A company that demonstrates and rents out powered machines needs a full-size, two-legged humanoid robot that a person rides standing up. The rider steers its arms by hand and uses it to lift and carry things that are too heavy to handle alone. It must also look after itself between sessions: it comes with a stand that keeps it upright, switched off, in an exhibition hall.

The rider's own legs and feet must stay free of the robot's moving limbs. The rider and an attendant must each be able to stop it. A stop must never drop the robot while a foot is in the air. It works indoors, on flat dry floors, and shares the buyer's 48 V chargers.

The maker is a small precision machining shop. It has no budget for moulds or dies, and two fitters do all the assembly.

| Item | Target or limit |
|---|---|
| Volume | 10 a year |
| Driven axes, head to feet | 27 |
| Rider | 1,000 N, on either foot |
| Load | 20 kg on each hand, lifted and held over the whole reach, and carried in steps |
| Reach, shoulder to load | 650 mm or more |
| Mass, with stand | 134 kg at most |
| Running time | 4 h on a charge, at 350 W average |
| Height on the stand, arms down | 2.2 m at most |
| Stand's footprint | 600 x 900 mm at most |
| Steadiness, power off | 250 N push from front or behind, at hip height |
| Stop | drives without power within 3 s |
| Cost to build | 80,000 EUR |

The designer's answer:

**Where the rider's weight goes**

Three loads matter: a rider of 1,000 N, 40 kg in the hands, and the robot itself. A saddle on the pelvis would send the first through the legs. On one leg the pelvis hangs 150 mm inside the hip, so a 100 kg rider adds 100 × 9.81 × 0.15 = 147 N m to the hip. I put the rider on pedals on the robot's feet instead. The weight then runs from pedal through a force sensor and foot to the sole, and while that foot stands, no joint carries it.

The pedals start 100 mm ahead of the ankle, with the rider's back to the column. A knee that bends forward would hit the rider: with the thigh 25° forward it moves 372 × sin 25° = 157 mm ahead. The knees therefore bend backward.

**Sharing out 27 axes**

The neck has two, the waist one, and each arm and leg six. Every joint could have its own drive size, but ten robots a year and the cost aim argue against that. Three drives cover everything:

- Thirteen large drums (waist, shoulder pitch and roll, hip yaw, hip cranks, knees): 1.25 N m × 160 × 0.7 = 140 N m rated, 229 peak.
- Four medium drums (arm yaw, wrist roll): 64 N m rated, 120 peak.
- Ten flat belt drives (neck, elbows, wrist pitch, ankles): 0.5 N m × 200 × 0.7 = 70 N m. The elbows have a 160:1 unit, which gives 112 N m.

A drum holds a frameless motor, strain wave reducer, brake and driver board on one axis. Where that would be too long, the belt lays motor and reducer side by side.

**Hips that need more than one drive gives**

I budget 27 kg a leg and 65 kg for the rest. On one leg with the load hanging, hip roll needs ((65 + 40) × 0.15 + 27 × 0.30) × 9.81 = 234 N m. One drive on the axis gives 140, and a larger one would hang on its neighbour and add mass.

Two drives under the pelvis work each hip through cranks and push rods. Cranks moving together give pitch; cranks opposed give roll. The cranks are 84 mm long and the rods sit 73 mm either side of the middle, so roll gets about 2 × 73 / 84 × 140 = 243 N m; I rate it at 235 at the standing pitch; the rods' lever shortens from there, and leaves an estimated 213 at 30° of pitch. The price is a combined limit on pitch and roll, which the controller keeps.

The knee uses a 100 mm crank and a link to a 120 mm lug: 140 × 1.2 = 168 N m rated from 25° of bend on, 275 peak. Two rods work the ankle in the same way as the hip, with 140 N m in pitch and 54 in roll.

**Arms and their tilting loads**

The arm measures 287 + 300 + 141 = 728 mm from shoulder to load. Held straight forward, 20 kg gives 143 N m. A 13 kg arm, taken at 0.35 m, adds 45. The shoulder needs 188 N m, between its rating and its peak.

The same 188 N m tilts the roll reducer, and a unit of this size permits about 128. A crossed roller bearing of 50 x 80 x 13 beside each shoulder reducer takes much of it. Waist and hip yaw have one of 60 x 90 x 13, and arm yaw a thin one of 50 x 66 x 8. At the elbow the load asks 20 × 9.81 × 0.441 = 87 N m before the forearm's own weight, and at the wrist 28.

**Materials and how the shop makes them**

Most leg and arm links, the hip cages and the pelvis plates are milled from 7075-T6; the column, feet, drum housings and the waist's and shoulders' hubs are 6061-T6, milled or turned. Pockets get corner radii that a cutter can follow, and bearing seats open toward one side. Rotor shafts and pivot pins are turned from 42CrMo4, and the shafts' journals are ground. Thin metal panels are laser cut from 5052.

Castings and moulded covers would be lighter work per piece, but ten sets a year never repay the tools. The shaped covers of chest, limbs and belt drives are printed in PA12, mostly with walls of 2 to 3 mm and screw posts grown in. Torso sides, arm plates and soles are shaped to serve both hands.

**Keeping it upright on the stand**

A gantry could carry the whole weight, but it would add height and floor area. The robot stands on its soles, and the stand only steadies it: a plywood plate, two 40 mm posts behind the legs, a beam, and an arm to the pelvis. A 250 N push puts 125 N × 1.16 m = 145 N m into the foot of each post, about 16 MPa; 6063-T6 yields at 160 or more.

**Power, cables and stopping**

The battery is a bought 48 V, 30 Ah pack behind the column. Ten fused cable chains run from the power board. Each drum has a 13 mm tube through its middle, which takes two 6 mm cables side by side, so waist, hip yaw, shoulder pitch, arm yaw and wrist roll turn round their cables. Only the lower legs' two chains pass the waist outside, in loops.

Cutting power at once would lock the brakes with a foot still raised, and the robot could topple. The stop buttons, one on the back and one on each grip, tell the computer first; it sets both feet down and closes the brakes. A safety relay opens both contactors after 2 s, whatever the computer does. Each step therefore keeps robot, rider and load balanced over the standing foot, so that brakes locking mid-step leave it upright; this slows the walk.

Reducers, motors, brakes, bearings, rod ends, sensors, cameras and straps are bought.

**Building and servicing it**

Drums are built and tested on the bench, then bolted into their sockets. The column is built on the waist drive and bolted to the stand. Each leg is built aside, stood on the plate and joined to the pelvis by its hip cage. How two fitters lift the column, and legs of 27 kg or more, has still to be worked out. The arms come last, with cables threaded as each joint closes. The drum boards lie under caps or lids, so they can be changed without opening a gear.

**Check against the brief**

- Axes: met, 27.
- Rider: the force is met on paper, 1,000 N on a foot sensor rated 3 kN. From the pedal's front edge it also tilts the sensor by 1,000 × 0.125 = 125 N m, and the maker's limit for that is needed. The pedal is to be proof-loaded.
- Rider's legs and feet: not shown to stay free. The knees fold away behind, but the hip's cap stands 126 mm ahead of the hip; the room must be worked out over a whole step. The feet are strapped to pedals on the robot's own feet; whether the buyer counts that as free has to be asked.
- Load lifted: within peak on paper, 188 of 229 N m at the shoulder; to be tested, since the elbow's reducer is in doubt.
- Load held: missed on motor power alone. The shoulder holds (140 − 45) / (9.81 × 0.728) = 13 kg at full reach within its rating, and arm yaw about 12 kg. Beyond that the brakes hold the pose; the shoulder's gives 2 × 160 = 320 N m. The buyer hasn't yet said whether locked arms count as holding; if not, shoulder pitch, shoulder roll and arm yaw need larger drives.
- Load carried: short steps only, to be tested. On one leg I estimate 157 N m on a hip crank with the load hanging and 224 with it held in front, against 140 rated and 229 peak. A loaded knee on one leg reaches its rating near 30° of bend and its peak near 50°. Deep lifts need both legs. The controller lifts no foot until the load hangs evenly at both sides, holds it there until the foot is down, and keeps a loaded standing knee under 30°. With 20 kg in one hand only, 0.45 m from the far hip, roll there would need (65 × 0.15 + 27 × 0.30 + 20 × 0.45) × 9.81 = 263 N m, against 235 rated.
- Reach: met, 728 mm against 650.
- Mass: missed. I estimate 152 kg with the stand, 13 % over. Spread over the robot, that lifts the hip's 234 N m on one leg to about 260, past its rating of 235 and close to its peak of 275. A hip crank then bears (260 − 234) × 140 / 235 = 15 N m more: with the load held in front that makes 239, past its peak of 229, so the load has to hang in every step. Some 18 kg must come out of the milled limbs and column, whose strength then needs working out again.
- Running time: missed in use. 48 × 30 / 350 = 4.1 h, but only with a new pack run flat; worn to 80 %, it gives 3.3 h. To last 4 h then, it needs 350 × 4 / (48 × 0.8) = 36.5 Ah: a 40 Ah pack, with about 3 kg more to save. Its size, its place behind the column and its effect on the robot's balance have still to be worked out.
- Chargers: the pack charges to 54.6 V; whether the buyer's 48 V chargers match that and its plug has to be asked.
- Height: met, about 1,920 of 2,200 mm over the head's fins with the arms down.
- Footprint: met, the plate is 534 x 768 mm, within 600 x 900; the robot's foot straps reach some 90 mm past its front edge.
- Push: the posts hold on paper; their foot joints and tipping are to be tested.
- Stop: rider and attendant each have a button. The time is met on paper, with the contactors open after 2 s of the 3; that both feet are always down by then, that the bus empties in the last second, and that the robot can stand locked on one foot while the rider shifts about, are to be tested.
- Cost: not costed; drives, sensors and shop hours must be priced against the 80,000 EUR. Three shared drives, printed covers and the absence of moulds serve it.

Two more doubts remain. The elbow's reducer, 84 mm across and 37 long, is small for its rating. The split of tilt between reducers and support bearings rests on estimated stiffnesses. Both need the makers' data. If the elbow's falls short, a larger reducer must go in, with a new plate and tray.

The lighter limbs and column, a larger elbow reducer and the larger battery aren't in the model that follows. Lighter limbs, proof of the elbow, of the tilt's split and of the foot sensor, room for the rider's legs, and the tests still open above, those of the balanced steps and the walking limits among them, hold up its release to riders; the larger battery and larger arm drives don't, provided the buyer agrees to 3.3 h from a worn pack and to locked arms as holding, which are open questions.

design.py (build123d, millimetres) builds the pieces and their assembly, and ends with product, the parts list, where each made piece names the folder of its shop programs. Part 1 of 5:

FILE: design.py
"""The robot faces -y, so its left side is +x. Handed pieces are drawn for the left and mirrored."""

from collections import defaultdict, namedtuple
from contextlib import contextmanager
from functools import cache
from math import acos, asin, atan2, cos, degrees, dist, hypot, pi, radians, sin, sqrt, tan

from build123d import *


# ---------------------------------------------------------------- main sizes
BASE_T = 15                                 # the stand's plate
HIP_X, PELVIS_Z = 150, 1172                 # hip yaw axis; middle of the pelvis
YOKE_TOP, YOKE_T, CRANK_Z, HIP_Z = 1144, 20, 1065, 885
WAIST_Z, HIP_YAW_Z = 1244, 1201             # output faces
SHOULDER_X, SHOULDER_Z, NECK_Z, BAR_Z = 297, 1635, 1748, 1826
UPPER_ARM, ELBOW_BACK, FOREARM = 287, 20, 300
KNEE, KNEE_DRIVE = (33, -372), (-12, -172)  # y, z in the thigh
SHANK, ANKLE_RISE, SOLE_Z = 412, 25, -111   # knee to ankle pitch; ankle roll above it; sole below it

SHOULDER_PITCH, SHOULDER_ROLL, ARM_YAW = {1: 17, -1: 19}, {1: 9.5, -1: 12}, {1: 27, -1: 25}
ELBOW_BEND, WRIST_BEND = {1: -20, -1: -22}, {1: -2, -1: -5}
HIP_YAW, HIP_PITCH, HIP_ROLL = {1: 3, -1: 3}, {1: 11, -1: 13.5}, {1: 0.8, -1: 1.1}
GRIP_TURN, STRAP_LEAN = 17, {1: (18, 64), -1: (0, 82)}

# ---------------------------------------------------------------- drives
# A drive's z starts at its output face and runs toward the motor; its y points to the dowel.
# Rated is the gear's permissible mean torque, which the motor gives at 70 % efficiency; peak is the gear's repeated peak.
Drum = namedtuple("Drum", "name gear flange circle screw out body top collar stator rotor flute ratio rated peak speed")
LARGE = Drum("Large", 86, 104, 96, 5, 64, 90, 78, 76, 70, 41, 7.5, 160, 140, 229, 115)
MEDIUM = Drum("Medium", 70, 86, 78, 4, 54, 72, 68, 64, 60, 35, 6.3, 160, 64, 120, 140)
Flat = namedtuple("Flat", "name top screws ratio rated peak speed")
FLAT, ELBOW = Flat("Flat", 28, 6, 100, 70, 110, 140), Flat("Elbow", 33, 12, 160, 112, 229, 90)
SEAT_Z, MOTOR_Z, FLANGE_TOP = 31, 40, 45    # under the reducer's flange, behind it, behind the housing's
IRON_Z, WALL_Z = (48, 66), (70, 78)         # stator iron; the housing's rear wall
FRONT_BEARING_Z, REAR_BEARING_Z, SHAFT_Z, RELIEF = 40, 71, (28, 90.5), 1.5
PRELOAD_Z, SEAL_D, SEAL_W = (39, 40), 20, 3  # the wave washer before the front bearing; the seal between wave generator and tube
RING_GROOVE, BRAKE_HUB_Z = (19, 1.3), 80    # diameter and width, behind the rear bearing
BOARD_Z, BOARD_D, BOARD_T, BOARD_CIRCLE, BOARD_BORE = 91.6, 62, 1.6, 52, 16
TUBE_D, TUBE_Z, TUBE_SEAT, SHAFT_BORE = 13.95, (4, 101), 14, 15
MOTOR_RING, OUTPUT_RING, RING_SCREW_Z = (34.5, 88.5, 90.3), (30, 94.5, 96.5), 98.7   # diameter and faces; each is 0.4 from its sensor
# All of a driver board's plugs and terminals are on its top
PLUG_X, PLUG_Y, PLUG_H, PLUG_PEG_Y = -22.5, 13, 10.5, -0.3    # the motor's plug lies flat, with its tail toward y
BUS_STUDS, STUD_H = [(23.4, -2.2), (22.3, 8.4)], 6            # plus and return
LEAD_R, LEAD_WAY, LEAD_SLOT = 26, 108, 5.5   # the motor's and the brake's leads come up through a notch
BRAKE_SOCKET, ENCODER_SOCKET, SENSOR_SOCKET, HEAT_PAD = (-16.3, 22.4), (0, -27), (11.5, -25), (-12, -23, 12, -18)
CAN_SOCKET = (-9.5, -26)                    # the bus comes in here, and goes on from the sensor's socket
COLLAR_H, SET_SCREW_H, CAP_WALL, CAP_END, CONE_END = 10, 7, 3, 126, 108
GLAND_W, GLAND_H = 2.1, 1.2                 # squeezes a cord of 1.5 by a fifth, against the reducer's back
CAP_D, CAP_PORT_Z, CAP_VENT_Z, CONE_PORT_Z = {"Large cap": 86, "Medium cap": 70}, 114, 114, 99.3
CONE_PORTS, CONE_SCREW_WAY = (79, 101), 0   # one port for each cable; the first set screw
OUT_CIRCLE, OUT_THREAD, OUT_PILOT, PILOT_H, CABLE_BORE = 40, 13, 24, 2.5, 13
BUSH_D, GROMMET_D, WIDE_GROMMET_D, CAP_GROMMET_D = 9, 12.5, 16, 24   # holes for what guards the cables; each is 3 less inside
BUS_D, SENSOR_LEAD_D = 6, 3                 # a chain's cable; the lead of a force sensor
FIT, CAP_PLAY = 0.04, 0.16                  # play of a pilot and of a cap, off the shaft
END_ROOM = 0.2                              # between a bonded bearing and its lip, where a reducer's output places the bearing
FLAT_D, FLAT_PILOT, FLAT_CIRCLE, FLAT_BOSS, FLAT_THREAD = 84, 52, 62, 49.5, 11
TRAY_CIRCLE, TRAY_SUNK, ELBOW_DOWEL = 78, 1.7, 16   # the screws that hold a reducer in its tray; the length of the elbow's dowels
FLAT_MOTOR_D, FLAT_MOTOR_CIRCLE, FLAT_MOTOR_Z, MOTOR_FLOOR = 60, 40, (-10, 28), 3
PULLEY_D, PINION_D, PULLEY_Z = 45.1, 22.2, (29, 40)   # HTD 3M, 48 and 24 teeth
CAM_ACROSS, CAM_THROW, CAM_T = 12, 0.6, 4   # the hexagon that holds a motor off against its belt
TRAY_FLOOR, TRAY_RIM, LID_TOP, TRAY_WALL, HUB_R = -2, 21, 44, 3, 37
TRAY_MOTOR, TRAY_BOARD, TRAY_PORT = (112, 120.6), (104, 42), (58, 18)
TRAY_RIM_CIRCLES = [(0, 0, 47), (108, 34, 40), (134, 128, 30), (96, 148, 30), (-16, 110, -63)]
TRAY_SCREWS = [(54, -10), (146, 86), (86, 162), (60, 102)]
PIVOT_D, PIVOT_SEAT, PIVOT_W, PIVOT_DEPTH = 17, 35, 10, 8   # bearing 6003 and its pin
SLEEVE_SEAT = (10.1, 5.2)                   # of a spring pin round an M6 screw, where friction alone would slip
DOWEL, DOWEL_PLAY = {4: 10, 6: 12}, 0.02    # pins ISO 2338 and their lengths; the holes are reamed
HARD_WASHER = {8: (16, 8.4, 1.6), 10: (20, 10.5, 2)}   # ISO 7089, 300 HV, under the rod ends' balls

# Metric screws: pitch, clearance hole, counterbore, head diameter, key
METRIC = {3: (0.5, 3.4, 6.5, 5.5, 2.5), 4: (0.7, 4.5, 7.5, 7, 3), 5: (0.8, 5.5, 9.5, 8.5, 4),
          6: (1, 6.6, 11, 10, 5), 8: (1.25, 9, 14, 13, 6), 10: (1.5, 11, 17, 16, 8)}

# ---------------------------------------------------------------- sketch and feature helpers
X, Y, Z = Vector(1, 0, 0), Vector(0, 1, 0), Vector(0, 0, 1)
HERE = Location()
CUT, KEEP = Mode.SUBTRACT, Mode.INTERSECT
SKETCH_PLANE = {"X": Plane.YZ, "Y": Plane.XZ, "Z": Plane.XY}


def seat(at, axis, key=None, s=1):
    """A place whose z is the axis and whose y is the key; s = -1 gives it on the right side."""
    at, axis = Vector(at), Vector(axis)
    key = Vector(key) if key else (Y if abs(axis.Z) > 0.9 else Z)
    at, axis, key = (Vector(s * v.X, v.Y, v.Z) for v in (at, axis, key))
    return Plane(at, x_dir=key.cross(axis), z_dir=axis).location


def point(place, at=(0, 0, 0)):
    return (place * Pos(at)).position


def heading(place, way=Z):
    return point(place, way) - place.position


def sided(place, s):
    """The place on the side s that answers to one on the left."""
    return seat(place.position, heading(place), heading(place, Y), s)


def polar(r, angle, centre=(0, 0)):
    return centre[0] + r * cos(radians(angle)), centre[1] + r * sin(radians(angle))


def circle_of(place, d, count, z=0, start=0, flip=False):
    """Places on a bolt circle."""
    return [place * Pos(*polar(d / 2, start + 360 * k / count), z) * Rot(180 * flip, 0, 0) for k in range(count)]


def joined(corners):
    """A face from corners (start, middle, end), each an arc or a point, with lines between them."""
    edges = []
    for (a, m, b), following in zip(corners, corners[1:] + corners[:1]):
        if (a - b).length > 1e-6:
            edges.append(Edge.make_three_point_arc(a, m, b))
        if (b - following[0]).length > 1e-6:
            edges.append(Edge.make_line(b, following[0]))
    face = Face(Wire(edges))
    return face if face.normal_at().Z > 0 else -face


def outline(*points):
    """A polygon of (u, v) or (u, v, corner radius)."""
    corners = []
    for k, point in enumerate(points):
        here, r = Vector(point[:2]), point[2] if len(point) > 2 else 0
        back, on = ((Vector(points[i % len(points)][:2]) - here).normalized() for i in (k - 1, k + 1))
        half = radians(back.get_angle(on)) / 2
        middle = here + (back + on).normalized() * (r / sin(half) - r) if r else here
        corners.append((here + back * (r / tan(half)), middle, here + on * (r / tan(half))))
    return joined(corners)


def wrap(*circles):
    """The outline that runs anticlockwise round circles (u, v, r); a negative r is a hollow, 0 a corner."""
    ways = [atan2(b[1] - a[1], b[0] - a[0]) - asin((b[2] - a[2]) / dist(a[:2], b[:2])) for a, b in zip(circles, circles[1:] + circles[:1])]
    corners = []
    for k, (u, v, r) in enumerate(circles):
        sweep = (ways[k] - ways[k - 1]) % (2 * pi) - 2 * pi * (r < 0)
        corners.append(tuple(Vector(u + r * sin(t), v - r * cos(t)) for t in (ways[k - 1], ways[k - 1] + sweep / 2, ways[k])))
    return joined(corners)


def inset(circles, by):
    return [(u, v, r - by) for u, v, r in circles]


def both_sides(*points):
    """The right half of an outline, from the bottom up, and its mirror image."""
    return [*points, *((-p[0], *p[1:]) for p in reversed(points) if p[0])]


def box(u0, v0, u1, v1, r=0):
    return outline((u0, v0, r), (u1, v0, r), (u1, v1, r), (u0, v1, r))


def disc(d, at=(0, 0)):
    return Face(Wire.make_circle(d / 2, Plane((*at, 0))))


def slot(a, b, width):
    return wrap((*a, width / 2), (*b, width / 2))


def reached(r, sketch):
    """What a cutter of that radius clears of a pocket."""
    return offset(offset(sketch, -r, mode=Mode.PRIVATE), r, mode=Mode.PRIVATE)


def blend(r, first, *others):
    """Sketches united, with a fillet in each inside corner."""
    face = (first + list(others)).faces()[0]
    grown = face.outer_wire().offset_2d(r, Kind.INTERSECTION)
    face = Face(grown.offset_2d(-r, Kind.ARC))
    return face if face.normal_at().Z > 0 else -face


def slab(sketch, axis, a, b, mode=Mode.ADD, bevel=(0, 0), rounds=(0, 0)):
    """Extrudes sketches along an axis from a to b, with a chamfer or a round at either end."""
    way, solids = {"X": X, "Y": Y, "Z": Z}[axis], []
    for face in sketch if isinstance(sketch, list) else sketch.faces():
        solid = Solid.extrude(Pos(way * a) * (SKETCH_PLANE[axis] * face), way * (b - a))
        for end, c, r in zip((a, b), bevel, rounds):
            rim = [e for e in solid.edges() if abs((e @ 0).dot(way) - end) + abs((e @ 0.5).dot(way) - end) < 1e-6]
            solid = solid.chamfer(c, None, rim) if c else solid.fillet(r, rim) if r else solid
        solids.append(solid)
    add(solids, mode=mode)


def turned(profile, places=HERE, mode=Mode.ADD):
    """Revolves a profile of (r, z) or (r, z, corner radius) about the z of each place."""
    solid = Solid.revolve(Plane.XZ * outline(*profile), 360, Axis.Z)
    add([place * solid for place in (places if isinstance(places, list) else [places])], mode=mode)


def ring(outer, inner, z0, z1, places=HERE, mode=Mode.ADD):
    turned([(inner / 2, z0), (outer / 2, z0), (outer / 2, z1), (inner / 2, z1)], places, mode)


def drill(places, *steps, lead=0, above=0):
    """A hole into the -z of each place, in steps (diameter, depth); above clears what stands over its mouth."""
    r, z = steps[0][0] / 2, -lead
    profile = [(0, 0), (r + lead, 0), (r, z)] if lead else [(0, above), (r, above)]
    for k, (d, depth) in enumerate(steps):
        profile += [(d / 2, z)] * (k > 0) + [(d / 2, -depth)]
        z = -depth
    turned(profile + [(0, z)], places, CUT)


def tap(places, m, depth, through=False):
    """A thread at its major diameter; a blind one is drilled three pitches deeper."""
    pitch = METRIC[m][0]
    drill(places, (m, depth), *([] if through else [(m - pitch, depth + 3 * pitch)]))


def screw_hole(places, m, grip, sunk=0):
    """A clearance hole under each screw head, and a counterbore over it."""
    _, clear, bore, *_ = METRIC[m]
    drill(places, *([(bore, 0)] if sunk else []), (clear, grip), above=sunk)


def dowel_holes(places, d, through=0):
    """Reamed holes for one half of each dowel; through is the thickness of a plate that they pierce."""
    drill(places, (d + DOWEL_PLAY, through or DOWEL[d] / 2 + 1))


def facing(places):
    """The same places, seen from the piece on the other side of the joint."""
    return [place * Rot(180, 0, 0) for place in places]


def pilot(place, down=False):
    """The spigot that centres a link on a reducer's output."""
    r = (OUT_PILOT - FIT) / 2
    turned([(0, 0), (r, 0), (r, PILOT_H - 0.5), (r - 0.5, PILOT_H), (0, PILOT_H)], place * Rot(180 * down, 0, 0))


def output_screws(drive, grip):
    return circle_of(drive, OUT_CIRCLE, 6, -grip, flip=True)


def output_flange(drive, grip, depth, cable_way=True):
    """The face of a link on a reducer's output: pilot, six M6 holes, dowel hole and cable bore."""
    pilot(drive)
    screw_hole(output_screws(drive, grip), 6, grip, depth - grip)
    drill(drive * Pos(0, OUT_CIRCLE / 2), (5.1, 4.5))
    if cable_way:
        drill(drive * Pos(0, 0, PILOT_H), (CABLE_BORE, depth + PILOT_H))


def flange_screws(drive, size, z=FLANGE_TOP):
    return circle_of(drive, size.circle, 6, z, start=0)


def holding_screws(size, z):
    """They keep a drum drive closed when it is out of its socket."""
    return circle_of(HERE, size.circle, 2, z, start=30)


def drum_socket(drive, size, depth, thread, through=False):
    """The H7 seat of a drum drive's gear barrel, and the threads for its flange."""
    drill(drive * Pos(0, 0, SEAT_Z), (size.gear, depth), lead=0.5)
    tap(flange_screws(drive, size, SEAT_Z), size.screw, thread, through)


def flat_screws(drive, grip, size=FLAT):
    return circle_of(drive, FLAT_CIRCLE, size.screws, 1 - grip, start=180 / size.screws, flip=True)


def elbow_dowels(drive, z=1):
    """Through the elbow's plate and tray into its reducer's case"""
    return circle_of(drive, FLAT_CIRCLE, 2, z, flip=True)


def tray_screws(drive, z):
    return circle_of(drive, TRAY_CIRCLE, 4, z, start=45, flip=True)


def flat_socket(drive, grip, depth, size=FLAT):
    """The seat of a flat reducer's pilot, and the holes for its screws."""
    drill(drive * Pos(0, 0, 1), (FLAT_PILOT, depth))
    screw_hole(flat_screws(drive, grip, size), 4, grip, depth - grip)


def pivot_housing(pivot, depth):
    """The seat of a pivot's bearing, open toward the inner piece, with a lip behind it."""
    drill(pivot * Rot(180, 0, 0), (PIVOT_SEAT, PIVOT_W), (30, depth), lead=0.5)


def pivot_boss(pivots):
    """The boss that a pivot's inner ring is drawn against, with the seat and thread of its pin."""
    ring(22, 0, -1, 0, pivots)
    drill(pivots, (PIVOT_D, PIVOT_DEPTH + 0.5), (6, 21), (5, 24), lead=0.5)


def other_hand(piece):
    with BuildPart() as p:
        add(mirror(piece, Plane.YZ, mode=Mode.PRIVATE))
    return p.part


# ---------------------------------------------------------------- standard parts
def hexagon(across):
    return outline(*(polar(across / sqrt(3), 60 * k) for k in range(6)))


def make_cap_screw(m, length):
    """ISO 4762"""
    head, key = METRIC[m][3] / 2, METRIC[m][4]
    with BuildPart() as p:
        turned([(0, -length), (m / 2, -length), (m / 2, 0), (head, 0), (head, m), (0, m)])
        slab(hexagon(key), "Z", 0.45 * m, m, CUT)
    return p.part


def make_button_screw(m, length):
    """ISO 7380"""
    head, high = {3: (5.7, 1.65), 4: (7.6, 2.2), 5: (9.5, 2.75), 6: (10.5, 3.3)}[m]
    with BuildPart() as p:
        turned([(0, -length), (m / 2, -length), (m / 2, 0), (head / 2, 0), (head / 2, 0.3 * high), (0.4 * m, high), (0, high)])
        slab(hexagon(0.62 * m), "Z", 0.3 * high, high, CUT)
    return p.part


def make_set_screw(m, length):
    """ISO 4026"""
    with BuildPart() as p:
        ring(m, 0, -length, 0)
        slab(hexagon(m / 2), "Z", -0.4 * m, 0, CUT)
    return p.part


def make_tapping_screw(length):
    with BuildPart() as p:
        turned([(0, -length), (0.3, -length), (1.45, 2.3 - length), (1.45, 0), (2.75, 0), (2.75, 1.4), (1.8, 2.4), (0, 2.4)])
    return p.part


def make_nut(m, high):
    with BuildPart() as p:
        slab(hexagon({6: 10, 8: 13, 10: 16}[m]), "Z", 0, high)
        ring(m, 0, 0, high, mode=CUT)
    return p.part


def make_lock_nut():
    """ISO 7040 M8"""
    with BuildPart() as p:
        add(make_nut(8, 6.8))
        turned([(4, 6.8), (6.1, 6.8), (6.1, 8.3), (5.2, 9.2), (4, 9.2)])
    return p.part


def make_washer(outer, inner, thick):
    with BuildPart() as p:
        ring(outer, inner, 0, thick)
    return p.part


def make_dowel(d, long):
    """ISO 2338"""
    r, lead = d / 2, d / 10
    with BuildPart() as p:
        turned([(0, 0), (r - lead, 0), (r, lead), (r, long - lead), (r - lead, long), (0, long)])
    return p.part


def make_inner_ring(bore, race, width):
    with BuildPart() as p:
        turned([(bore / 2, 0), (race / 2, 0), (race / 2, width / 2 - 1), (race / 2 + 1, width / 2), (race / 2, width / 2 + 1), (race / 2, width), (bore / 2, width)])
    return p.part


def make_outer_ring(race, outside, width):
    r = race / 2 + 0.05
    with BuildPart() as p:
        turned([(outside / 2, 0), (r, 0), (r, width / 2 - 1), (r + 1, width / 2), (r, width / 2 + 1), (r, width), (outside / 2, width)])
    return p.part


def make_o_ring(bore):
    with BuildPart() as p:
        Torus(bore / 2 + 0.75, 0.75)
    return p.part


def make_grommet(hole, wall):
    """For a wall under z = 0."""
    r = hole / 2
    with BuildPart() as p:
        turned([(r - 1.5, -wall - 1), (r + 0.6, -wall - 1), (r + 0.6, -wall), (r, -wall), (r, 0), (r + 1.5, 0), (r + 1.5, 1), (r - 1.5, 1)])
    return p.part


def make_cable_bush(hole, length):
    with BuildPart() as p:
        ring(hole - 0.05, hole - 3, 0.5 - length, 0.5)
    return p.part


def make_slot_grommet(width, bore):
    """Split, so that it closes round a cable and grips it."""
    with BuildPart() as p:
        slab(box(-width / 2, -5, width / 2, 5) - disc(bore), "Z", -3, 3)
    return p.part


def make_shear_sleeve():
    """A slotted spring pin as it sits round a screw, half in each piece; its slot is left out"""
    with BuildPart() as p:
        ring(SLEEVE_SEAT[0] + 0.02, 6.5, -5, 5)
    return p.part


# High-misalignment rod ends: thread, ball, its half width, eye, eye width, length to the shank's end, shank
RodEnd = namedtuple("RodEnd", "m ball half eye width length shank")
HIP_END, ANKLE_END = RodEnd(10, 22, 12, 30, 8, 43, 15), RodEnd(8, 18, 11, 25, 8, 36, 12)


def make_rod_end_eye(end):
    with BuildPart() as p:
        slab(disc(end.eye), "X", -end.width / 2, end.width / 2, bevel=(1, 1))
        turned([(0, -end.ball / 2), (end.width / 2 - 1, -end.ball / 2), (end.shank / 2, -end.eye / 2 - 6), (end.shank / 2, 6 - end.length),
                (end.shank / 2 + 1.5, 5 - end.length), (end.shank / 2 + 1.5, -end.length), (0, -end.length)])
        Sphere(end.ball / 2 + 0.03, rotation=(0, 90, 0), mode=CUT)
        drill(seat((0, 0, -end.length), -Z), (end.m, 2 * end.m))
    return p.part


def make_rod_end_ball(end):
    with BuildPart() as p:
        Sphere(end.ball / 2)
        ring(end.m + 3, 0, -end.half, end.half)
        ring(end.m + 0.05, 0, -end.half, end.half, mode=CUT)
    return p.part


# ---------------------------------------------------------------- drum drives
def flatted(d, play=0):
    """A shaft's section with a flat 1 deep on its +y side."""
    return disc(d - play) & box(-d, -d, d, (d - play) / 2 - 1)


def d_bore(z0, z1, d=20):
    slab(flatted(d), "Z", z0, z1, CUT)


def output_threads():
    return circle_of(HERE, OUT_CIRCLE, 6, flip=True)


def output_face():
    """A reducer's output: pilot recess, six M6 threads and a dowel."""
    drill(Rot(180, 0, 0), (OUT_PILOT, 3))
    drill(output_threads(), (6, OUT_THREAD))
    ring(5, 0, -4, 0, Pos(0, OUT_CIRCLE / 2))


def make_reducer_case(size):
    """Circular spline, with the outer race of the crossed roller bearing and the lip seal."""
    r, gear = size.out / 2 + 0.03, (size.gear - FIT) / 2
    with BuildPart() as p:
        turned([(r, 1), (gear - 1, 1), (gear, 2), (gear, SEAT_Z), (size.flange / 2, SEAT_Z), (size.flange / 2, MOTOR_Z), (size.out / 2, MOTOR_Z),
                (size.out / 2, 37.5), (size.out / 2 - 0.4, 37.5), (size.out / 2 - 0.4, 28), (r + 1, 27), (r + 1, 15), (r, 14), (r, 10.5), (r + 3, 7.5), (r, 4.5)])
        screw_hole(flange_screws(HERE, size, MOTOR_Z), size.screw, MOTOR_Z - SEAT_Z)
        drill(holding_screws(size, MOTOR_Z), (3, MOTOR_Z - SEAT_Z))
    return p.part


def make_reducer_output(size):
    """Output flange and flexspline cup."""
    r = size.out / 2
    with BuildPart() as p:
        turned([(CABLE_BORE / 2, 0), (r, 0), (r, 4.5), (r + 3, 7.5), (r, 10.5), (r, 14), (r - 0.5, 14), (r - 0.5, 37), (r - 1.2, 37), (r - 1.2, 14),
                (TUBE_SEAT / 2, 14), (TUBE_SEAT / 2, TUBE_Z[0]), (CABLE_BORE / 2, TUBE_Z[0])])
        output_face()
    return p.part


def make_wave_generator(size):
    """Its hub reaches past the shaft's end, and seats the seal."""
    with BuildPart() as p:
        ring(size.out - 2.5, 0, SHAFT_Z[0], 37)
        d_bore(SHAFT_Z[0], 37)
        ring(26, SEAL_D, SHAFT_Z[0] - SEAL_W, SHAFT_Z[0])
    return p.part


def make_stator(size):
    with BuildPart() as p:
        ring(size.stator - FIT, size.rotor + 1, *IRON_Z)
        ring(size.stator - 4, size.rotor + 5, IRON_Z[0] - 3.5, IRON_Z[1] + 3.5)
    return p.part


def make_rotor(size):
    with BuildPart() as p:
        ring(size.rotor, 26, *IRON_Z)
    return p.part


def board_screws(z):
    return circle_of(HERE, BOARD_CIRCLE, 3, z, start=90)


def lead_notch():
    return slot(polar(LEAD_R, LEAD_WAY), polar(BOARD_D, LEAD_WAY), LEAD_SLOT)


def motor_housing(size):
    """A cup for the stator, fluted for the flange screws, with a gland that keeps the reducer's grease in and a collar for the cap.
    The rear bearing's outer ring is held between the lip of its seat and the brake."""
    body, collar, stator, end = (size.body - FIT) / 2, (size.collar - CAP_PLAY) / 2, size.stator / 2, size.top + COLLAR_H
    groove = lambda z, width, depth: [(collar, z - width / 2), (collar - depth, z - width / 2), (collar - depth, z + width / 2), (collar, z + width / 2)]
    well, gland = [(32, end), (32, WALL_Z[1])] if end > WALL_Z[1] else [], stator + 1 + GLAND_W
    with BuildPart() as p:
        turned([(gland, MOTOR_Z), (size.flange / 2, MOTOR_Z), (size.flange / 2, FLANGE_TOP - 0.5), (size.flange / 2 - 0.5, FLANGE_TOP), (body, FLANGE_TOP),
                (body, size.top - 1), (body - 1, size.top), (collar, size.top), *groove(size.top + SET_SCREW_H, 3.4, 1 - CAP_PLAY / 2),
                (collar, end - 0.5), (collar - 0.5, end), *well, (16.5, WALL_Z[1]), (16, WALL_Z[1] - 0.5), (16, REAR_BEARING_Z), (14, REAR_BEARING_Z), (14, WALL_Z[0]),
                (stator - 1, WALL_Z[0]), (stator - 1, IRON_Z[1]), (stator, IRON_Z[1]), (stator, 43), (stator + 1, 43),
                (stator + 1, MOTOR_Z + GLAND_H + 0.3), (stator + 1.3, MOTOR_Z + GLAND_H), (gland, MOTOR_Z + GLAND_H)])
        slab([disc(2 * size.flute, polar(size.collar / 2 + size.flute + (3.5 if well else 1.3), 30 * k)) for k in range(12)], "Z", FLANGE_TOP, size.top, CUT)
        screw_hole(flange_screws(HERE, size), size.screw, FLANGE_TOP - MOTOR_Z)
        screw_hole(holding_screws(size, FLANGE_TOP), 3, FLANGE_TOP - MOTOR_Z)
        tap(board_screws(WALL_Z[1]), 3, WALL_Z[1] - WALL_Z[0], through=True)
        drill(Pos(*polar(LEAD_R, LEAD_WAY), WALL_Z[1]), (LEAD_SLOT, WALL_Z[1] - WALL_Z[0]))
    return p.part


def make_large_motor_housing():
    return motor_housing(LARGE)


def make_medium_motor_housing():
    return motor_housing(MEDIUM)


def bearing_shield(size):
    """Centres the motor on the reducer, and carries the wave washer and the front bearing, whose outer ring slides."""
    spigot, rim, top = (size.out - FIT) / 2, (size.stator + 2 - FIT) / 2, FRONT_BEARING_Z + 7
    with BuildPart() as p:
        turned([(14, 38), (spigot - 0.5, 38), (spigot, 38.5), (spigot, MOTOR_Z), (rim, MOTOR_Z), (rim, 42.5), (rim - 0.5, 43), (18.5, 43), (18.5, top),
                (16.5, top), (16, top - 0.5), (16, PRELOAD_Z[0]), (14, PRELOAD_Z[0])])
    return p.part


def make_large_bearing_shield():
    return bearing_shield(LARGE)


def make_medium_bearing_shield():
    return bearing_shield(MEDIUM)


def make_rotor_shaft():
    """Hollow, with ground k5 journals and a flat at each end, for the wave generator and the brake.
    The rear bearing, between a shoulder and a retaining ring, takes the wave generator's thrust both ways."""
    (a, b), bore, end, journal = SHAFT_Z, SHAFT_BORE / 2, 9.98, 10.005
    front, rear, groove, width = FRONT_BEARING_Z + 7, REAR_BEARING_Z + 7, RING_GROOVE[0] / 2, RING_GROOVE[1]
    with BuildPart() as p:
        turned([(bore, a), (end - 0.5, a), (end, a + 0.5), (end, FRONT_BEARING_Z), (journal, FRONT_BEARING_Z), (journal, front - RELIEF), (9.7, front - RELIEF), (9.7, front),
                (11.5, front), (11.5, IRON_Z[0]), (12.98, IRON_Z[0]), (12.98, IRON_Z[1]), (14, IRON_Z[1]), (14, IRON_Z[1] + 2), (11.5, IRON_Z[1] + 2),
                (11.5, REAR_BEARING_Z), (9.7, REAR_BEARING_Z), (9.7, REAR_BEARING_Z + RELIEF), (journal, REAR_BEARING_Z + RELIEF), (journal, rear),
                (groove, rear), (groove, rear + width), (end, rear + width), (end, b - 0.5), (end - 0.5, b), (bore, b)])
        slab([box(-8, a, 8, a + 10), box(-8, BRAKE_HUB_Z, 8, b)], "Y", end - 1, 11, CUT)
    return p.part


def make_retaining_ring():
    """Two flat turns without lugs, drawn as one ring"""
    with BuildPart() as p:
        ring(23, RING_GROOVE[0] + 0.02, REAR_BEARING_Z + 7, REAR_BEARING_Z + 8.2)
    return p.part


def make_cable_tube():
    """Turns with the output, and runs in the board's bush: it guards the cable and brings the output's angle to the board."""
    with BuildPart() as p:
        ring(TUBE_D, CABLE_BORE, *TUBE_Z)
    return p.part


def make_shaft_seal():
    """Keeps the gear's grease out of the hollow shaft, and so off the brake."""
    a, r, lip = SHAFT_Z[0] - SEAL_W, SEAL_D / 2 + 0.02, TUBE_D / 2
    with BuildPart() as p:
        turned([(lip, a), (r, a), (r, a + SEAL_W), (lip + 1, a + SEAL_W), (lip + 1, a + 1), (lip, a + 0.4)])
    return p.part


def make_wave_washer():
    """As it sits, pressed to half its height; its waves are drawn with straight flanks"""
    low, top, t = *PRELOAD_Z, 0.3
    wave = both_sides((1.5, top - t), (9.5, low), (11.5, low), (14.6, top - t), (17, top - t))
    under = wave[:5] + [(x, z + t) for x, z in reversed(wave[:5])] + [(x, z + t) for x, z in reversed(wave[5:])] + wave[5:]
    with BuildPart() as p:
        ring(31.6, 27, low, top)
        slab(outline(*under), "Y", -17, 17, KEEP)
    return p.part


def make_tube_bush():
    with BuildPart() as p:
        ring(BOARD_BORE - FIT, TUBE_SEAT, BOARD_Z - 0.6, BOARD_Z + 2.4)
    return p.part


def make_heat_pad():
    """Under the bridge: it leads the transistors' heat through the brake's body into the housing."""
    with BuildPart() as p:
        slab(box(*HEAT_PAD), "Z", 88, BOARD_Z)
    return p.part


def make_brake():
    with BuildPart() as p:
        turned([(13, 78), (30, 78), (30, 88), (13, 88), (13, 86.2), (22.5, 86.2), (22.5, 83.8), (13, 83.8)])
        ring(6.4, 0, 88, BOARD_Z, board_screws(0))
        screw_hole(board_screws(BOARD_Z), 3, BOARD_Z - WALL_Z[1])
        slab(lead_notch(), "Z", WALL_Z[1], 88, CUT)
    return p.part


def make_brake_disc():
    with BuildPart() as p:
        ring(25, 0, BRAKE_HUB_Z, 88)
        ring(44, 0, 84, 86)
        d_bore(BRAKE_HUB_Z, 88)
    return p.part


def make_motor_encoder_ring():
    """Its steel carrier is set down on the brake's hub with a weak retaining compound, and comes off with a puller."""
    d, low, top = MOTOR_RING
    with BuildPart() as p:
        ring(24.8, 20, 88, low)
        ring(d, 20, low, top)
    return p.part


def ring_screw(r):
    return radial(r, RING_SCREW_Z, 45)


def make_output_encoder_ring():
    """Set flush with the tube's end and held by a set screw, so that the board can be changed."""
    d, low, top = OUTPUT_RING
    with BuildPart() as p:
        ring(d, TUBE_SEAT, low, top)
        ring(20, TUBE_SEAT, top, TUBE_Z[1])
        drill(ring_screw(10), (3, 4))
    return p.part


def make_driver_board():
    with BuildPart() as p:
        ring(BOARD_D, BOARD_BORE, 0, BOARD_T)
        drill(board_screws(BOARD_T), (3.2, BOARD_T))
        drill(Pos(PLUG_X, PLUG_PEG_Y, BOARD_T), (3, BOARD_T))
        slab(lead_notch(), "Z", 0, BOARD_T, CUT)
    return p.part


def radial(r, z, angle):
    """A place on a drum's side that looks outward."""
    return Rot(0, 0, angle) * seat((r, 0, z), X)


def set_screws(size, start=30):
    return [radial(size.collar / 2 + CAP_WALL, size.top + SET_SCREW_H, start + 120 * k) for k in range(3)]


def drum_cap(size, head, port):
    """Closes a drum over the board, with room for the plugs and a turn of cable."""
    neck, bore, step = size.collar / 2 + CAP_WALL, size.collar / 2, 96
    seam = lambda z: [(neck, z - 0.5), (neck - 0.5, z - 0.5), (neck - 0.5, z + 0.5), (neck, z + 0.5)]
    wall = [(neck, step), (head / 2 - 0.6, step), (head / 2, step + 0.6)] if head / 2 > neck else seam(step) + seam(CAP_END - 7)
    with BuildPart() as p:
        turned([(bore + 0.5, size.top), (neck, size.top), *wall, (head / 2, CAP_END, 3), (0, CAP_END), (0, CAP_END - 2.5), (bore, CAP_END - 2.5), (bore, size.top + 0.5)])
        drill([place * Pos(0, 0, 0.5) for place in set_screws(size)], (3, CAP_WALL + 1.5))
        drill([radial(head / 2, CAP_VENT_Z, 60 * k) for k in range(6)], (2.5, head / 2 - bore + 1))
        drill(radial(head / 2, CAP_PORT_Z, 90) if port == "side" else Pos(0, 0, CAP_END), (WIDE_GROMMET_D, 8) if port == "side" else (CAP_GROMMET_D, 2.5))
    return p.part


def make_large_cap():
    return drum_cap(LARGE, CAP_D["Large cap"], "side")


def make_large_open_cap():
    return drum_cap(LARGE, CAP_D["Large cap"], "end")


def make_medium_cap():
    return drum_cap(MEDIUM, CAP_D["Medium cap"], "side")


def make_hip_cone():
    """The short ribbed cap of a hip crank drive; its set screws go in square to the flats between the ribs."""
    bore, start = LARGE.collar / 2, LARGE.top
    with BuildPart() as p:
        turned([(bore + 0.5, start), (50, start), (50, start + 3), (36, CONE_END - 1), (35, CONE_END), (0, CONE_END), (0, CONE_END - 2), (33, CONE_END - 2),
                (33, start + COLLAR_H + 0.5), (bore, start + COLLAR_H + 0.5), (bore, start + 0.5)])
        slab([Rot(0, 0, 60 * k) * box(bore + CAP_WALL, -14, 60, 14, 4.5) for k in range(6)], "Z", start + 3, CONE_END, CUT)
        drill([place * Pos(0, 0, 0.5) for place in set_screws(LARGE, CONE_SCREW_WAY)], (3, CAP_WALL + 1.5))
        drill([radial(46, CONE_PORT_Z, angle) for angle in CONE_PORTS], (BUSH_D, 14))
    return p.part


# ---------------------------------------------------------------- belt drives
def flat_threads(size):
    return flat_screws(HERE, 0, size)


def make_flat_reducer_case(size):
    r, boss, top = 25.03, (FLAT_PILOT - FIT) / 2, size.top
    with BuildPart() as p:
        turned([(r + 0.2, -4), (boss, -4), (boss, 1), (FLAT_D / 2, 1), (FLAT_D / 2, top), (8.03, top), (8.03, top - 2), (32, top - 2),
                (32, 12.5), (r, 12.5), (r, 8), (r + 2, 6), (r, 4), (r, 0), (r + 0.2, 0)])
        drill(flat_threads(size), (4, FLAT_THREAD))
        drill(tray_screws(HERE, 1), (3, 7))
        if size is ELBOW:
            drill(elbow_dowels(HERE), (4 + DOWEL_PLAY, 7))
    return p.part


def make_flat_reducer_output(size):
    with BuildPart() as p:
        turned([(5.5, 0), (25, 0), (25, 4), (27, 6), (25, 8), (25, 13), (31.9, 13), (31.9, size.top - 2.5), (31.2, size.top - 2.5), (31.2, 14), (5.5, 14)])
        output_face()
    return p.part


def make_flat_wave_generator(size):
    back, (low, top) = size.top - 2.2, (z + size.top - FLAT.top for z in PULLEY_Z)
    with BuildPart() as p:
        ring(62.3, 11, back - 7.5, back)
        ring(16, 11, back, low)
        slab(flatted(16, FIT) - disc(11), "Z", low, top)
    return p.part


def flat_motor_screws(at, grip):
    return circle_of(at, FLAT_MOTOR_CIRCLE, 3, FLAT_MOTOR_Z[0] - grip, start=90, flip=True)


def make_flat_motor():
    """Stator and case, with the brake and the encoder inside."""
    (low, top), r = FLAT_MOTOR_Z, FLAT_MOTOR_D / 2
    with BuildPart() as p:
        turned([(0, low), (r, low), (r, top - 1), (r - 1, top), (4.03, top), (4.03, top - 3), (17.3, top - 3), (17.3, low + 8), (0, low + 8)])
        drill(flat_motor_screws(HERE, 0), (4, 6.5))
    return p.part


def make_flat_rotor():
    low, top = FLAT_MOTOR_Z
    with BuildPart() as p:
        ring(34, 0, low + 8.2, top - 3.2)
        ring(8, 0, top - 3.2, PULLEY_Z[0])
        slab(flatted(8, FIT), "Z", *PULLEY_Z)
    return p.part


def cam_place(reducer, motor):
    """On the floor between the two, with its y toward the motor."""
    way = (motor.position - reducer.position).normalized()
    return seat(point(motor, (0, 0, 1)) - way * (FLAT_MOTOR_D + CAM_ACROSS) / 2, heading(motor), way)


def make_belt_cam():
    """Its hole is off centre, so the flat that is turned to the motor sets the belt's tension, and bears its pull."""
    with BuildPart() as p:
        slab(Pos(CAM_THROW, 0) * hexagon(CAM_ACROSS) - disc(4.5), "Z", 0, CAM_T)
    return p.part


def motor_seat(reducer, motor):
    """The holes for a belt drive's motor, which are oversize so that it can shift, and the thread for its cam."""
    drill(flat_motor_screws(motor, MOTOR_FLOOR), (5.5, MOTOR_FLOOR))
    tap(cam_place(reducer, motor), 4, 8)


def make_pulley():
    """The teeth of the bought pulleys and belts are left out"""
    with BuildPart() as p:
        ring(PULLEY_D, 0, *PULLEY_Z)
        d_bore(*PULLEY_Z, 16)
    return p.part


def make_motor_pulley():
    with BuildPart() as p:
        ring(PINION_D, 0, *PULLEY_Z)
        d_bore(*PULLEY_Z, 8)
        ring(PINION_D + 4, PINION_D, 0, 0.8, [Pos(0, 0, PULLEY_Z[0]), Pos(0, 0, PULLEY_Z[1] - 0.8)])
    return p.part


def make_belt(span):
    wheels = [(0, 0, PULLEY_D / 2), (span, 0, PINION_D / 2)]
    with BuildPart() as p:
        slab(wrap(*inset(wheels, -1.3)), "Z", PULLEY_Z[0] + 1, PULLEY_Z[1] - 1)
        slab(wrap(*wheels), "Z", *PULLEY_Z, CUT)
    return p.part


@cache
def drive_tray(size):
    """The black half of a teardrop: it carries the reducer, the board and, in its deeper lobe, the motor."""
    lobe, deep, motor = inset(TRAY_RIM_CIRCLES[1:4], 2.5), FLAT_MOTOR_Z[0], Pos(*TRAY_MOTOR)
    rise = size.top - FLAT.top   # the elbow's longer reducer stands in a well
    posts = [Pos(*TRAY_BOARD) * Rot(0, 0, 180) * place for place in board_screws(6)]
    pads = [disc(9.5, tuple(place.position)[:2]) for place in (*posts, cam_place(HERE, motor))] + [disc(10.5, at) for at in TRAY_SCREWS[1:3]]
    with BuildPart() as p:
        slab(wrap(*TRAY_RIM_CIRCLES), "Z", TRAY_FLOOR, TRAY_RIM, rounds=(2, 0))
        slab(wrap(*lobe), "Z", deep - MOTOR_FLOOR, TRAY_FLOOR, rounds=(4, 0))
        slab(wrap(*inset(TRAY_RIM_CIRCLES, TRAY_WALL)), "Z", 1, TRAY_RIM, CUT)
        slab(reached(6.5, wrap(*inset(lobe, TRAY_WALL)) - pads), "Z", deep, 1, CUT)
        if rise:
            ring(FLAT_D + 5, 0, TRAY_FLOOR - rise, TRAY_FLOOR)
            drill(Pos(0, 0, 1), (FLAT_D + 1, rise))
            dowel_holes(elbow_dowels(HERE, TRAY_FLOOR - rise), 4, 3)
        ring(6.4, 0, -5, 0, posts)
        tap(posts, 3, 8)
        flat_socket(Pos(0, 0, -rise), 3, 3, size)
        screw_hole(tray_screws(HERE, TRAY_FLOOR + TRAY_SUNK - rise), 3, 3 - TRAY_SUNK, TRAY_SUNK)
        drill(seat((*TRAY_MOTOR, deep - MOTOR_FLOOR), -Z), (30, 0.8))
        motor_seat(HERE, motor)
        screw_hole([seat((*at, TRAY_FLOOR), -Z) for at in TRAY_SCREWS], 3, 3, TRAY_FLOOR - deep + MOTOR_FLOOR)
        drill(Pos(*TRAY_PORT, 1), (WIDE_GROMMET_D, 3))
    return p.part


def make_left_drive_tray():
    return drive_tray(FLAT)


def make_right_drive_tray():
    return other_hand(drive_tray(FLAT))


def make_left_elbow_tray():
    return drive_tray(ELBOW)


def make_right_elbow_tray():
    return other_hand(drive_tray(ELBOW))


@cache
def make_left_drive_lid():
    """The grey half of a teardrop, with a lip in the tray's rim."""
    with BuildPart() as p:
        slab(wrap(*TRAY_RIM_CIRCLES), "Z", TRAY_RIM, LID_TOP, rounds=(0, 7))
        slab(wrap(*inset(TRAY_RIM_CIRCLES, 2.2)), "Z", TRAY_RIM, LID_TOP - 2.2, CUT, rounds=(0, 5))
        slab(wrap(*inset(TRAY_RIM_CIRCLES, 2)) - wrap(*inset(TRAY_RIM_CIRCLES, 4.5)), "Z", TRAY_RIM, TRAY_RIM + 2)
        slab(wrap(*inset(TRAY_RIM_CIRCLES, TRAY_WALL + 0.3)) - wrap(*inset(TRAY_RIM_CIRCLES, 4.5)), "Z", TRAY_RIM - 2, TRAY_RIM)
        ring(7.5, 0, 1, LID_TOP - 2, [Pos(*at) for at in TRAY_SCREWS])
        drill([seat((*at, 1), -Z) for at in TRAY_SCREWS], (2.3, 10))
    return p.part


def make_right_drive_lid():
    return other_hand(make_left_drive_lid())


# ---------------------------------------------------------------- pieces that several joints share
def make_pivot_pin():
    r = (PIVOT_D - 0.02) / 2
    with BuildPart() as p:
        turned([(3.3, -PIVOT_DEPTH), (r - 0.5, -PIVOT_DEPTH), (r, 0.5 - PIVOT_DEPTH), (r, PIVOT_W), (11, PIVOT_W), (11, PIVOT_W + 2), (10.5, PIVOT_W + 2.5), (5.5, PIVOT_W + 2.5), (5.5, 6), (3.3, 6)])
    return p.part


def output_hub(length, *side):
    """A spacer between a reducer's output and a link, with a pilot at each end; side is its outside, from the output down."""
    with BuildPart() as p:
        turned([(0, 0), *side, (0, -length)])
        pilot(Pos(0, 0, -length), down=True)
        output_flange(HERE, length, length)
        drill(HERE, (CABLE_BORE, length + PILOT_H))
    return p.part


def hub_seat(drive, length, grip, depth):
    """The face of a link on such a hub."""
    drill(drive * Pos(0, 0, -length), (OUT_PILOT, depth - length), lead=0.5)
    screw_hole(output_screws(drive, grip), 6, grip - length, depth - grip)


def push_rod(end, span, d):
    half = span / 2 - end.length + 1.5 * end.m
    side = [(end.m / 2 - 1, half), (end.m / 2, half - 1), (end.m / 2, half - 2.6 * end.m), (0.38 * end.m, half - 2.6 * end.m), (0.38 * end.m, half - 3 * end.m), (d / 2, half - 3 * end.m)]
    with BuildPart() as p:
        turned([(0, half), *side, *((r, -z) for r, z in reversed(side)), (0, -half)])
    return p.part


def rod_threads(end, span):
    half = span / 2 - end.length + 1.5 * end.m
    return [{"male": True, "d": end.m, "pitch": METRIC[end.m][0], "from": [0, 0, k * half], "to": [0, 0, k * (half - 2.6 * end.m)]} for k in (1, -1)]


# ---------------------------------------------------------------- stand
BASE_HALF, BASE_Y, POST_X, POST_Y, POST, POST_TOP, FOOT_T = 267, (-336, 432), 152, 365, 40, 1210, 8
POST_BOLTS = [(x, y) for x in (-52, 52) for y in (-46, 50)]
POST_PORTS = [(x, y) for x in (-13.5, 13.5) for y in (-13.5, 13.5)]
PELVIS_Y, PELVIS_PLATE_T, BLOCK_X = 27, 8, 28
BLOCK_Z = (1151, 1194)
BLOCK_SCREWS = [(x, PELVIS_Z + z) for x in (-12, 12) for z in (-12, 11)]
BEAM_T, WASHER_Z = 14, 8
STAND_ARM_Y = (PELVIS_Y + PELVIS_PLATE_T, POST_Y - POST / 2 - BEAM_T)
BEAM_SCREWS = [(x, z) for x in (-POST_X, POST_X) for z in (1170, 1198)]
ARM_SCREWS, ARM_FLANGE_T = [(x, z) for x in (-13, 13) for z in (1161, 1183)], 9
HITCH_SCREWS = [(x, PELVIS_Z + z) for x in (-24, 24) for z in (-14, 14)]   # they hold the robot to its stand, and nothing else


def make_stand_plate():
    with BuildPart() as p:
        slab(outline(*both_sides((195, BASE_Y[0], 40), (BASE_HALF, BASE_Y[0] + 100, 90), (BASE_HALF, BASE_Y[1], 55))), "Z", 0, BASE_T)
        drill([seat((s * POST_X + x, POST_Y + y, 0), -Z) for s in (1, -1) for x, y in POST_BOLTS], (19, WASHER_Z), (6.6, BASE_T))
    return p.part


def make_post_foot():
    with BuildPart() as p:
        slab(box(-70, -68, 70, 66, 8), "Z", 0, FOOT_T)
        screw_hole([Pos(x, y, FOOT_T) for x, y in POST_BOLTS], 6, FOOT_T)
        screw_hole([seat((x, y, 5), -Z) for x, y in POST_PORTS], 5, FOOT_T - 5, 5)
    return p.part


def post_section():
    """A 40 x 40 profile with a groove in each side and a square hollow in the middle."""
    return box(-POST / 2, -POST / 2, POST / 2, POST / 2, 3) - [Rot(0, 0, 90 * k) * box(16, -4, 21, 4) for k in range(4)] - box(-8, -8, 8, 8, 2)


def make_stand_post():
    length = POST_TOP - BASE_T - FOOT_T
    with BuildPart() as p:
        slab(post_section(), "Z", 0, length)
        tap([seat((x, y, 0), -Z) for x, y in POST_PORTS], 5, 15)
        drill([seat((0, -16, z - BASE_T - FOOT_T), -Y) for x, z in BEAM_SCREWS[:2]], (6, 8))
    return p.part


def make_stand_beam():
    with BuildPart() as p:
        slab(box(-POST_X - 20, 1152, POST_X + 20, POST_TOP, 4), "Y", 0, BEAM_T)
        screw_hole([seat((x, 0, z), -Y) for x, z in BEAM_SCREWS + ARM_SCREWS], 6, BEAM_T)
        drill([seat((x, 0, z), -Y) for x in (-97, 97) for z in (1170, 1198)], (11, BEAM_T))
    return p.part

def make_stand_arm():
    """From the stand's beam to the back of the pelvis: it steadies the robot, which stands on its soles"""
    (a, b), flange = STAND_ARM_Y, STAND_ARM_Y[0] + ARM_FLANGE_T
    with BuildPart() as p:
        slab(outline(*both_sides((30, a), (30, flange), (6, flange), (6, b - 12), (19, b - 12), (19, b))), "Z", PELVIS_Z - 21, PELVIS_Z + 21)
        screw_hole([seat((x, flange, z), Y) for x, z in HITCH_SCREWS], 6, ARM_FLANGE_T)
        drill([seat((x, a, z), -Y) for x, z in BLOCK_SCREWS], (9.5, 5.5))   # over the heads of the pelvis's own screws
        tap([seat((x, b, z), Y) for x, z in ARM_SCREWS], 6, 12, through=True)
    return p.part


# ---------------------------------------------------------------- pelvis
ROSETTE_X, ROSETTE_D, CAGE_R, CAGE_FLOOR, CAGE_ROOF = 50, 30, 54, (1147, 1171), (1221, HIP_YAW_Z + SEAT_Z)
WAIST, HIP_YAW_DRIVE = seat((0, 0, WAIST_Z), Z, X), seat((0, 0, HIP_YAW_Z), Z, Y)
WAIST_HUB, HIP_HUB = WAIST_Z - BLOCK_Z[1], HIP_YAW_Z - CAGE_FLOOR[0]
WAIST_OUTLETS, WAIST_OUTLET_Z, WAIST_OUTLET_D, WAIST_BUSH_R, WAIST_BORE = (150, 210), 1207, 11.5, 35.5, 20   # for the hips' cables, toward the back
WAIST_BEARING, WAIST_GRIP = (60, 90, 13), 89       # crossed roller bearing: bore, outside, width; the hub's screws
HIP_BEARING, HIP_LIP, HIP_SHOULDER = WAIST_BEARING, 82, 65   # the same bearing in each hip cage; the diameters that its rings lie against
BLOCK_DOWELS = [(x, PELVIS_Z) for x in (-22, 22)]
CAGE_DOWELS = [polar(18.5, angle, (ROSETTE_X, PELVIS_Z)) for angle in (112.5, 292.5)]


def rosette(x, y):
    return circle_of(seat((x, y, PELVIS_Z), Y * (1 if y > 0 else -1)), ROSETTE_D, 8)


def make_pelvis_block():
    with BuildPart() as p:
        slab(box(-BLOCK_X, -PELVIS_Y, BLOCK_X, PELVIS_Y, 2), "Z", *BLOCK_Z)
        hub_seat(WAIST, WAIST_HUB, WAIST_GRIP, WAIST_Z - BLOCK_Z[0])
        tap([seat((x, k * PELVIS_Y, z), Y * k) for x, z in BLOCK_SCREWS for k in (1, -1)], 5, 9.5)
        dowel_holes([seat((x, k * PELVIS_Y, z), Y * k) for x, z in BLOCK_DOWELS for k in (1, -1)], 6)
    return p.part


def pelvis_plate(hitch):
    """Ties the two hip cages to the block, front and back; the dowels take the shear."""
    front = -PELVIS_Y - PELVIS_PLATE_T
    with BuildPart() as p:
        slab(outline(*both_sides((62, 1151, 14), (77, PELVIS_Z, 14), (62, 1193, 14))), "Y", front, -PELVIS_Y, bevel=(0.8, 0))
        screw_hole([seat((x, front, z), -Y) for x, z in BLOCK_SCREWS], 5, PELVIS_PLATE_T)
        for s in (1, -1):
            screw_hole([place * Pos(0, 0, -4) for place in rosette(s * ROSETTE_X, front)], 4, PELVIS_PLATE_T - 4, 4)
            drill(seat((s * ROSETTE_X, front, PELVIS_Z), -Y), (14, PELVIS_PLATE_T))
            dowel_holes([seat((x, front, z), -Y, s=s) for x, z in CAGE_DOWELS], 4, PELVIS_PLATE_T)
        dowel_holes([seat((x, front, z), -Y) for x, z in BLOCK_DOWELS], 6, PELVIS_PLATE_T)
        if hitch:
            tap([seat((x, front, z), -Y) for x, z in HITCH_SCREWS], 6, PELVIS_PLATE_T, through=True)
    return p.part


def make_pelvis_plate():
    return pelvis_plate(False)


def make_rear_pelvis_plate():
    """With the threads for the stand's arm"""
    return pelvis_plate(True)


def make_hip_cage():
    """Holds a hip yaw drive in its upper ring, and in its lower one the bearing that takes the leg's tilt off the reducer; drawn about the yaw axis."""
    (low, floor), (ceiling, roof), boss, inner = CAGE_FLOOR, CAGE_ROOF, ROSETTE_X - HIP_X, BLOCK_X + 1 - HIP_X
    with BuildPart() as p:
        slab(outline((inner, 1151), (-80, 1151, 10), (-66, low), (CAGE_R + 1, low), (CAGE_R + 1, roof), (-53, roof), (-53, 1294), (-60, 1294), (-60, 1238, 10),
                     (-82, 1203, 10), (-108, 1203), (-108, 1193), (inner, 1193)), "Y", -CAGE_R - 1, CAGE_R + 1)
        slab(wrap((0, 0, CAGE_R), (-60, 31, -10.5), (-77, PELVIS_Y - 3, 3), (inner, PELVIS_Y, 0), (inner, -PELVIS_Y, 0), (-77, 3 - PELVIS_Y, 3), (-60, -31, -10.5)), "Z", low, 1294, KEEP)
        slab(outline((46, floor, 6.5), (46, ceiling, 6.5), (-60, ceiling, 6.5), (-78, 1191, 6.5), (-57, floor, 6.5)), "Y", -CAGE_R, CAGE_R, CUT)
        drum_socket(HIP_YAW_DRIVE, LARGE, roof - 1196, 13)
        drill(seat((0, 0, low), -Z), (HIP_BEARING[1], HIP_BEARING[2] + END_ROOM), (HIP_LIP, ceiling - low), lead=0.5)
        slab([box(-70, k * 14, -45, k * 40) for k in (1, -1)], "Z", 1240, 1294, CUT)
        tap(rosette(boss, -PELVIS_Y) + rosette(boss, PELVIS_Y), 4, 9.5)
        dowel_holes([seat((x - HIP_X, k * PELVIS_Y, z), Y * k) for x, z in CAGE_DOWELS for k in (1, -1)], 4)
        drill(seat((boss, -PELVIS_Y, PELVIS_Z), -Y), (14, 2 * PELVIS_Y))
    return p.part


def make_hip_hub():
    """The crossed roller bearing's inner ring is clamped between its shoulder and the yoke plate's boss."""
    journal, shoulder, r = HIP_BEARING[0] / 2 + 0.01, HIP_BEARING[2] - HIP_HUB, HIP_SHOULDER / 2
    return output_hub(HIP_HUB, (32, 0), (32, -1), (40, -1), (40, -6), (r, -17, 6), (r, shoulder), (journal, shoulder), (journal, 0.5 - HIP_HUB), (journal - 0.5, -HIP_HUB))


def make_waist_hub():
    """The crossed roller bearing's inner ring is clamped between its shoulder and the reducer's output."""
    journal, shoulder, flange = WAIST_BEARING[0] / 2 + 0.01, -WAIST_BEARING[2], 1220 - WAIST_Z
    with BuildPart() as p:
        add(output_hub(WAIST_HUB, (journal - 0.5, 0), (journal, -0.5), (journal, shoulder), (33.5, shoulder), (33.5, flange), (39, flange), (39, 1 - WAIST_HUB), (38, -WAIST_HUB)))
        slab([disc(13, polar(43, 30 * k)) for k in range(12)], "Z", -WAIST_HUB, flange, CUT)
        drill(Pos(0, 0, PILOT_H), (WAIST_BORE, WAIST_HUB + 2 * PILOT_H))
        outlets, wide, way, deep = [radial(39, WAIST_OUTLET_Z - WAIST_Z, angle) for angle in WAIST_OUTLETS], WIDE_GROMMET_D / 2, WAIST_OUTLET_D / 2, WAIST_BUSH_R - 39 - 7.5
        turned([(0, 0), (wide, 0), (wide, deep), (way, deep - (wide - way) / tan(radians(59))), (way, -39), (0, -39)], outlets, CUT)   # a bush's seat, with the drill's point
    return p.part


# ---------------------------------------------------------------- torso
SIDE_X, SIDE_Y, FLOOR_Z, REAR_T, REAR_TOP = (62, 68), (-62, 68), (WAIST_Z - WAIST_BEARING[2], 1240, 1252), 3, 1600
FLOOR_D, WAIST_RING_T, FLOOR_DOWELS = 118, 5, [(y, 1246) for y in (-33, 39)]
SPINE_X, SPINE_Y, SPINE_Z = 28, (-66, 38), (1572, 1694)
CAGE_D, CAGE_BORE, CAGE_END, CAGE_CIRCLE, CAGE_SCREWS, PITCH_X, DISC_X = 120, 105, 178, 112.5, 10, 207, 54
SPOOL_CIRCLE, SPOOL_PILOT, SPOOL_BORE = 46, (35, 4), 28   # a spool's flange on the spine
NOSE_D, NOSE_Z, NOSE_RIM_T = 90, (-15, 20), 5             # the sleeve at a cage's end, along the pitch drive
SHOULDER_BEARING = (50, 80, 13)                           # crossed roller bearing: bore, outside, width
FLOOR_SCREWS, CHEST_SCREWS = [(y, 1246) for y in range(-45, 56, 24)], [(-52, 1300), (-52, 1535)]
REAR_SCREWS = [(x, z) for x in (-65, 65) for z in (1275, 1430, 1576)]
LUG_X, LUG_Y, LUG_Z, BACK_Y = 84, 60, (1359, 1497), (74, 78)
BATTERY_SCREWS = [(x, z) for x in (-104, 104) for z in (1375, 1465)]
BACK_HOLES = [(121, z) for z in (1364, 1408, 1453, 1497)] + [(92, z) for z in (1334, 1528)]
COMPUTER_Z, COMPUTER_SCREWS = (1372, 1452), [(x, z) for x in (-40, 40) for z in (1382, 1442)]
RESISTOR_Z, RESISTOR_SCREW_X = 1335, 38
POWER_AT, POWER_SIZE, POWER_HOLES = (0, 1500), (112, 90), [(0, 0), *((x, y) for x in (-51, 51) for y in (-40, 40))]
CHAIN_PITCH, CHAIN_ROW = 16, 34             # the power board's two rows of five plugs: legs and waist below, arms and neck above
POWER_STUDS = [(47, 2), (47, 19)]           # its inlet, plus and return
STUD_PINS, STUD_HOLE = [(2.54 * i, 2.54 * j) for i in range(-2, 3) for j in range(-2, 3) if 2 in (abs(i), abs(j))], 1.5   # of an M6 press-fit terminal
POWER_SOCKETS = {"CAN": (-24.5, 0), "resistor": (-48, 21.5), "relay": (-39.6, 13), "return": (-47, -22)}
UNIT_SCREWS, UNIT_RISE = [(-10, 1385), (-10, 1445)], 97   # each side carries two units, one over the other
CONTACTOR_STUDS, CONTACTOR_TOP = [(39, 0), (39, -20)], UNIT_SCREWS[1][1] + 8
START_AT, STOP_Z, KEY_AT, FUSE_AT, COVER_TOP = (36, 1318), 1557, (-44, 1560), (39, 1576), 1586   # all but the start button are on the back
LEAD_PORTS, BATTERY_STUD_Y, LEG_PORT = [(31, 1556), (48, 1562)], 115, (53.5, 1290)               # the battery's plus and return
CHEST_Y, PLATE_SCREWS = -74, [(-38, 1425), (38, 1425)]
NECK_CHEEK_X, CHEEK_SCREWS = (32, 41), [(-14, 1680), (14, 1680)]
CHEEK_DOWELS, BRIDGE_Y, BRIDGE_Z = [(-24, 1680), (24, 1680)], -20, (1701, 1709)
CAGE_FLAT, RAIL_W, RAIL_SCREWS = 59.3, 18, (82, 124)   # the flats on a shoulder cage, and what is screwed to them
LOWER_RAIL, UPPER_RAIL = (CAGE_END - 1, 8), (138, 3)   # outer end and thickness
SHOULDER_AXIS = seat((0, 0, SHOULDER_Z), X, Z)
PITCH_DRIVE = seat((PITCH_X, 0, SHOULDER_Z), -X, Z)


def cage_screws(x):
    return circle_of(SHOULDER_AXIS, CAGE_CIRCLE, CAGE_SCREWS, x, flip=True)


def nose_screws(drive, grip):
    return circle_of(drive, CAGE_CIRCLE, CAGE_SCREWS, PITCH_X - CAGE_END - grip, flip=True)


def spool_screws(axis, x):
    return circle_of(axis, SPOOL_CIRCLE, 6, x)


def waist_ring_screws(z):
    return circle_of(HERE, 104, 8, z, start=22.5, flip=True)
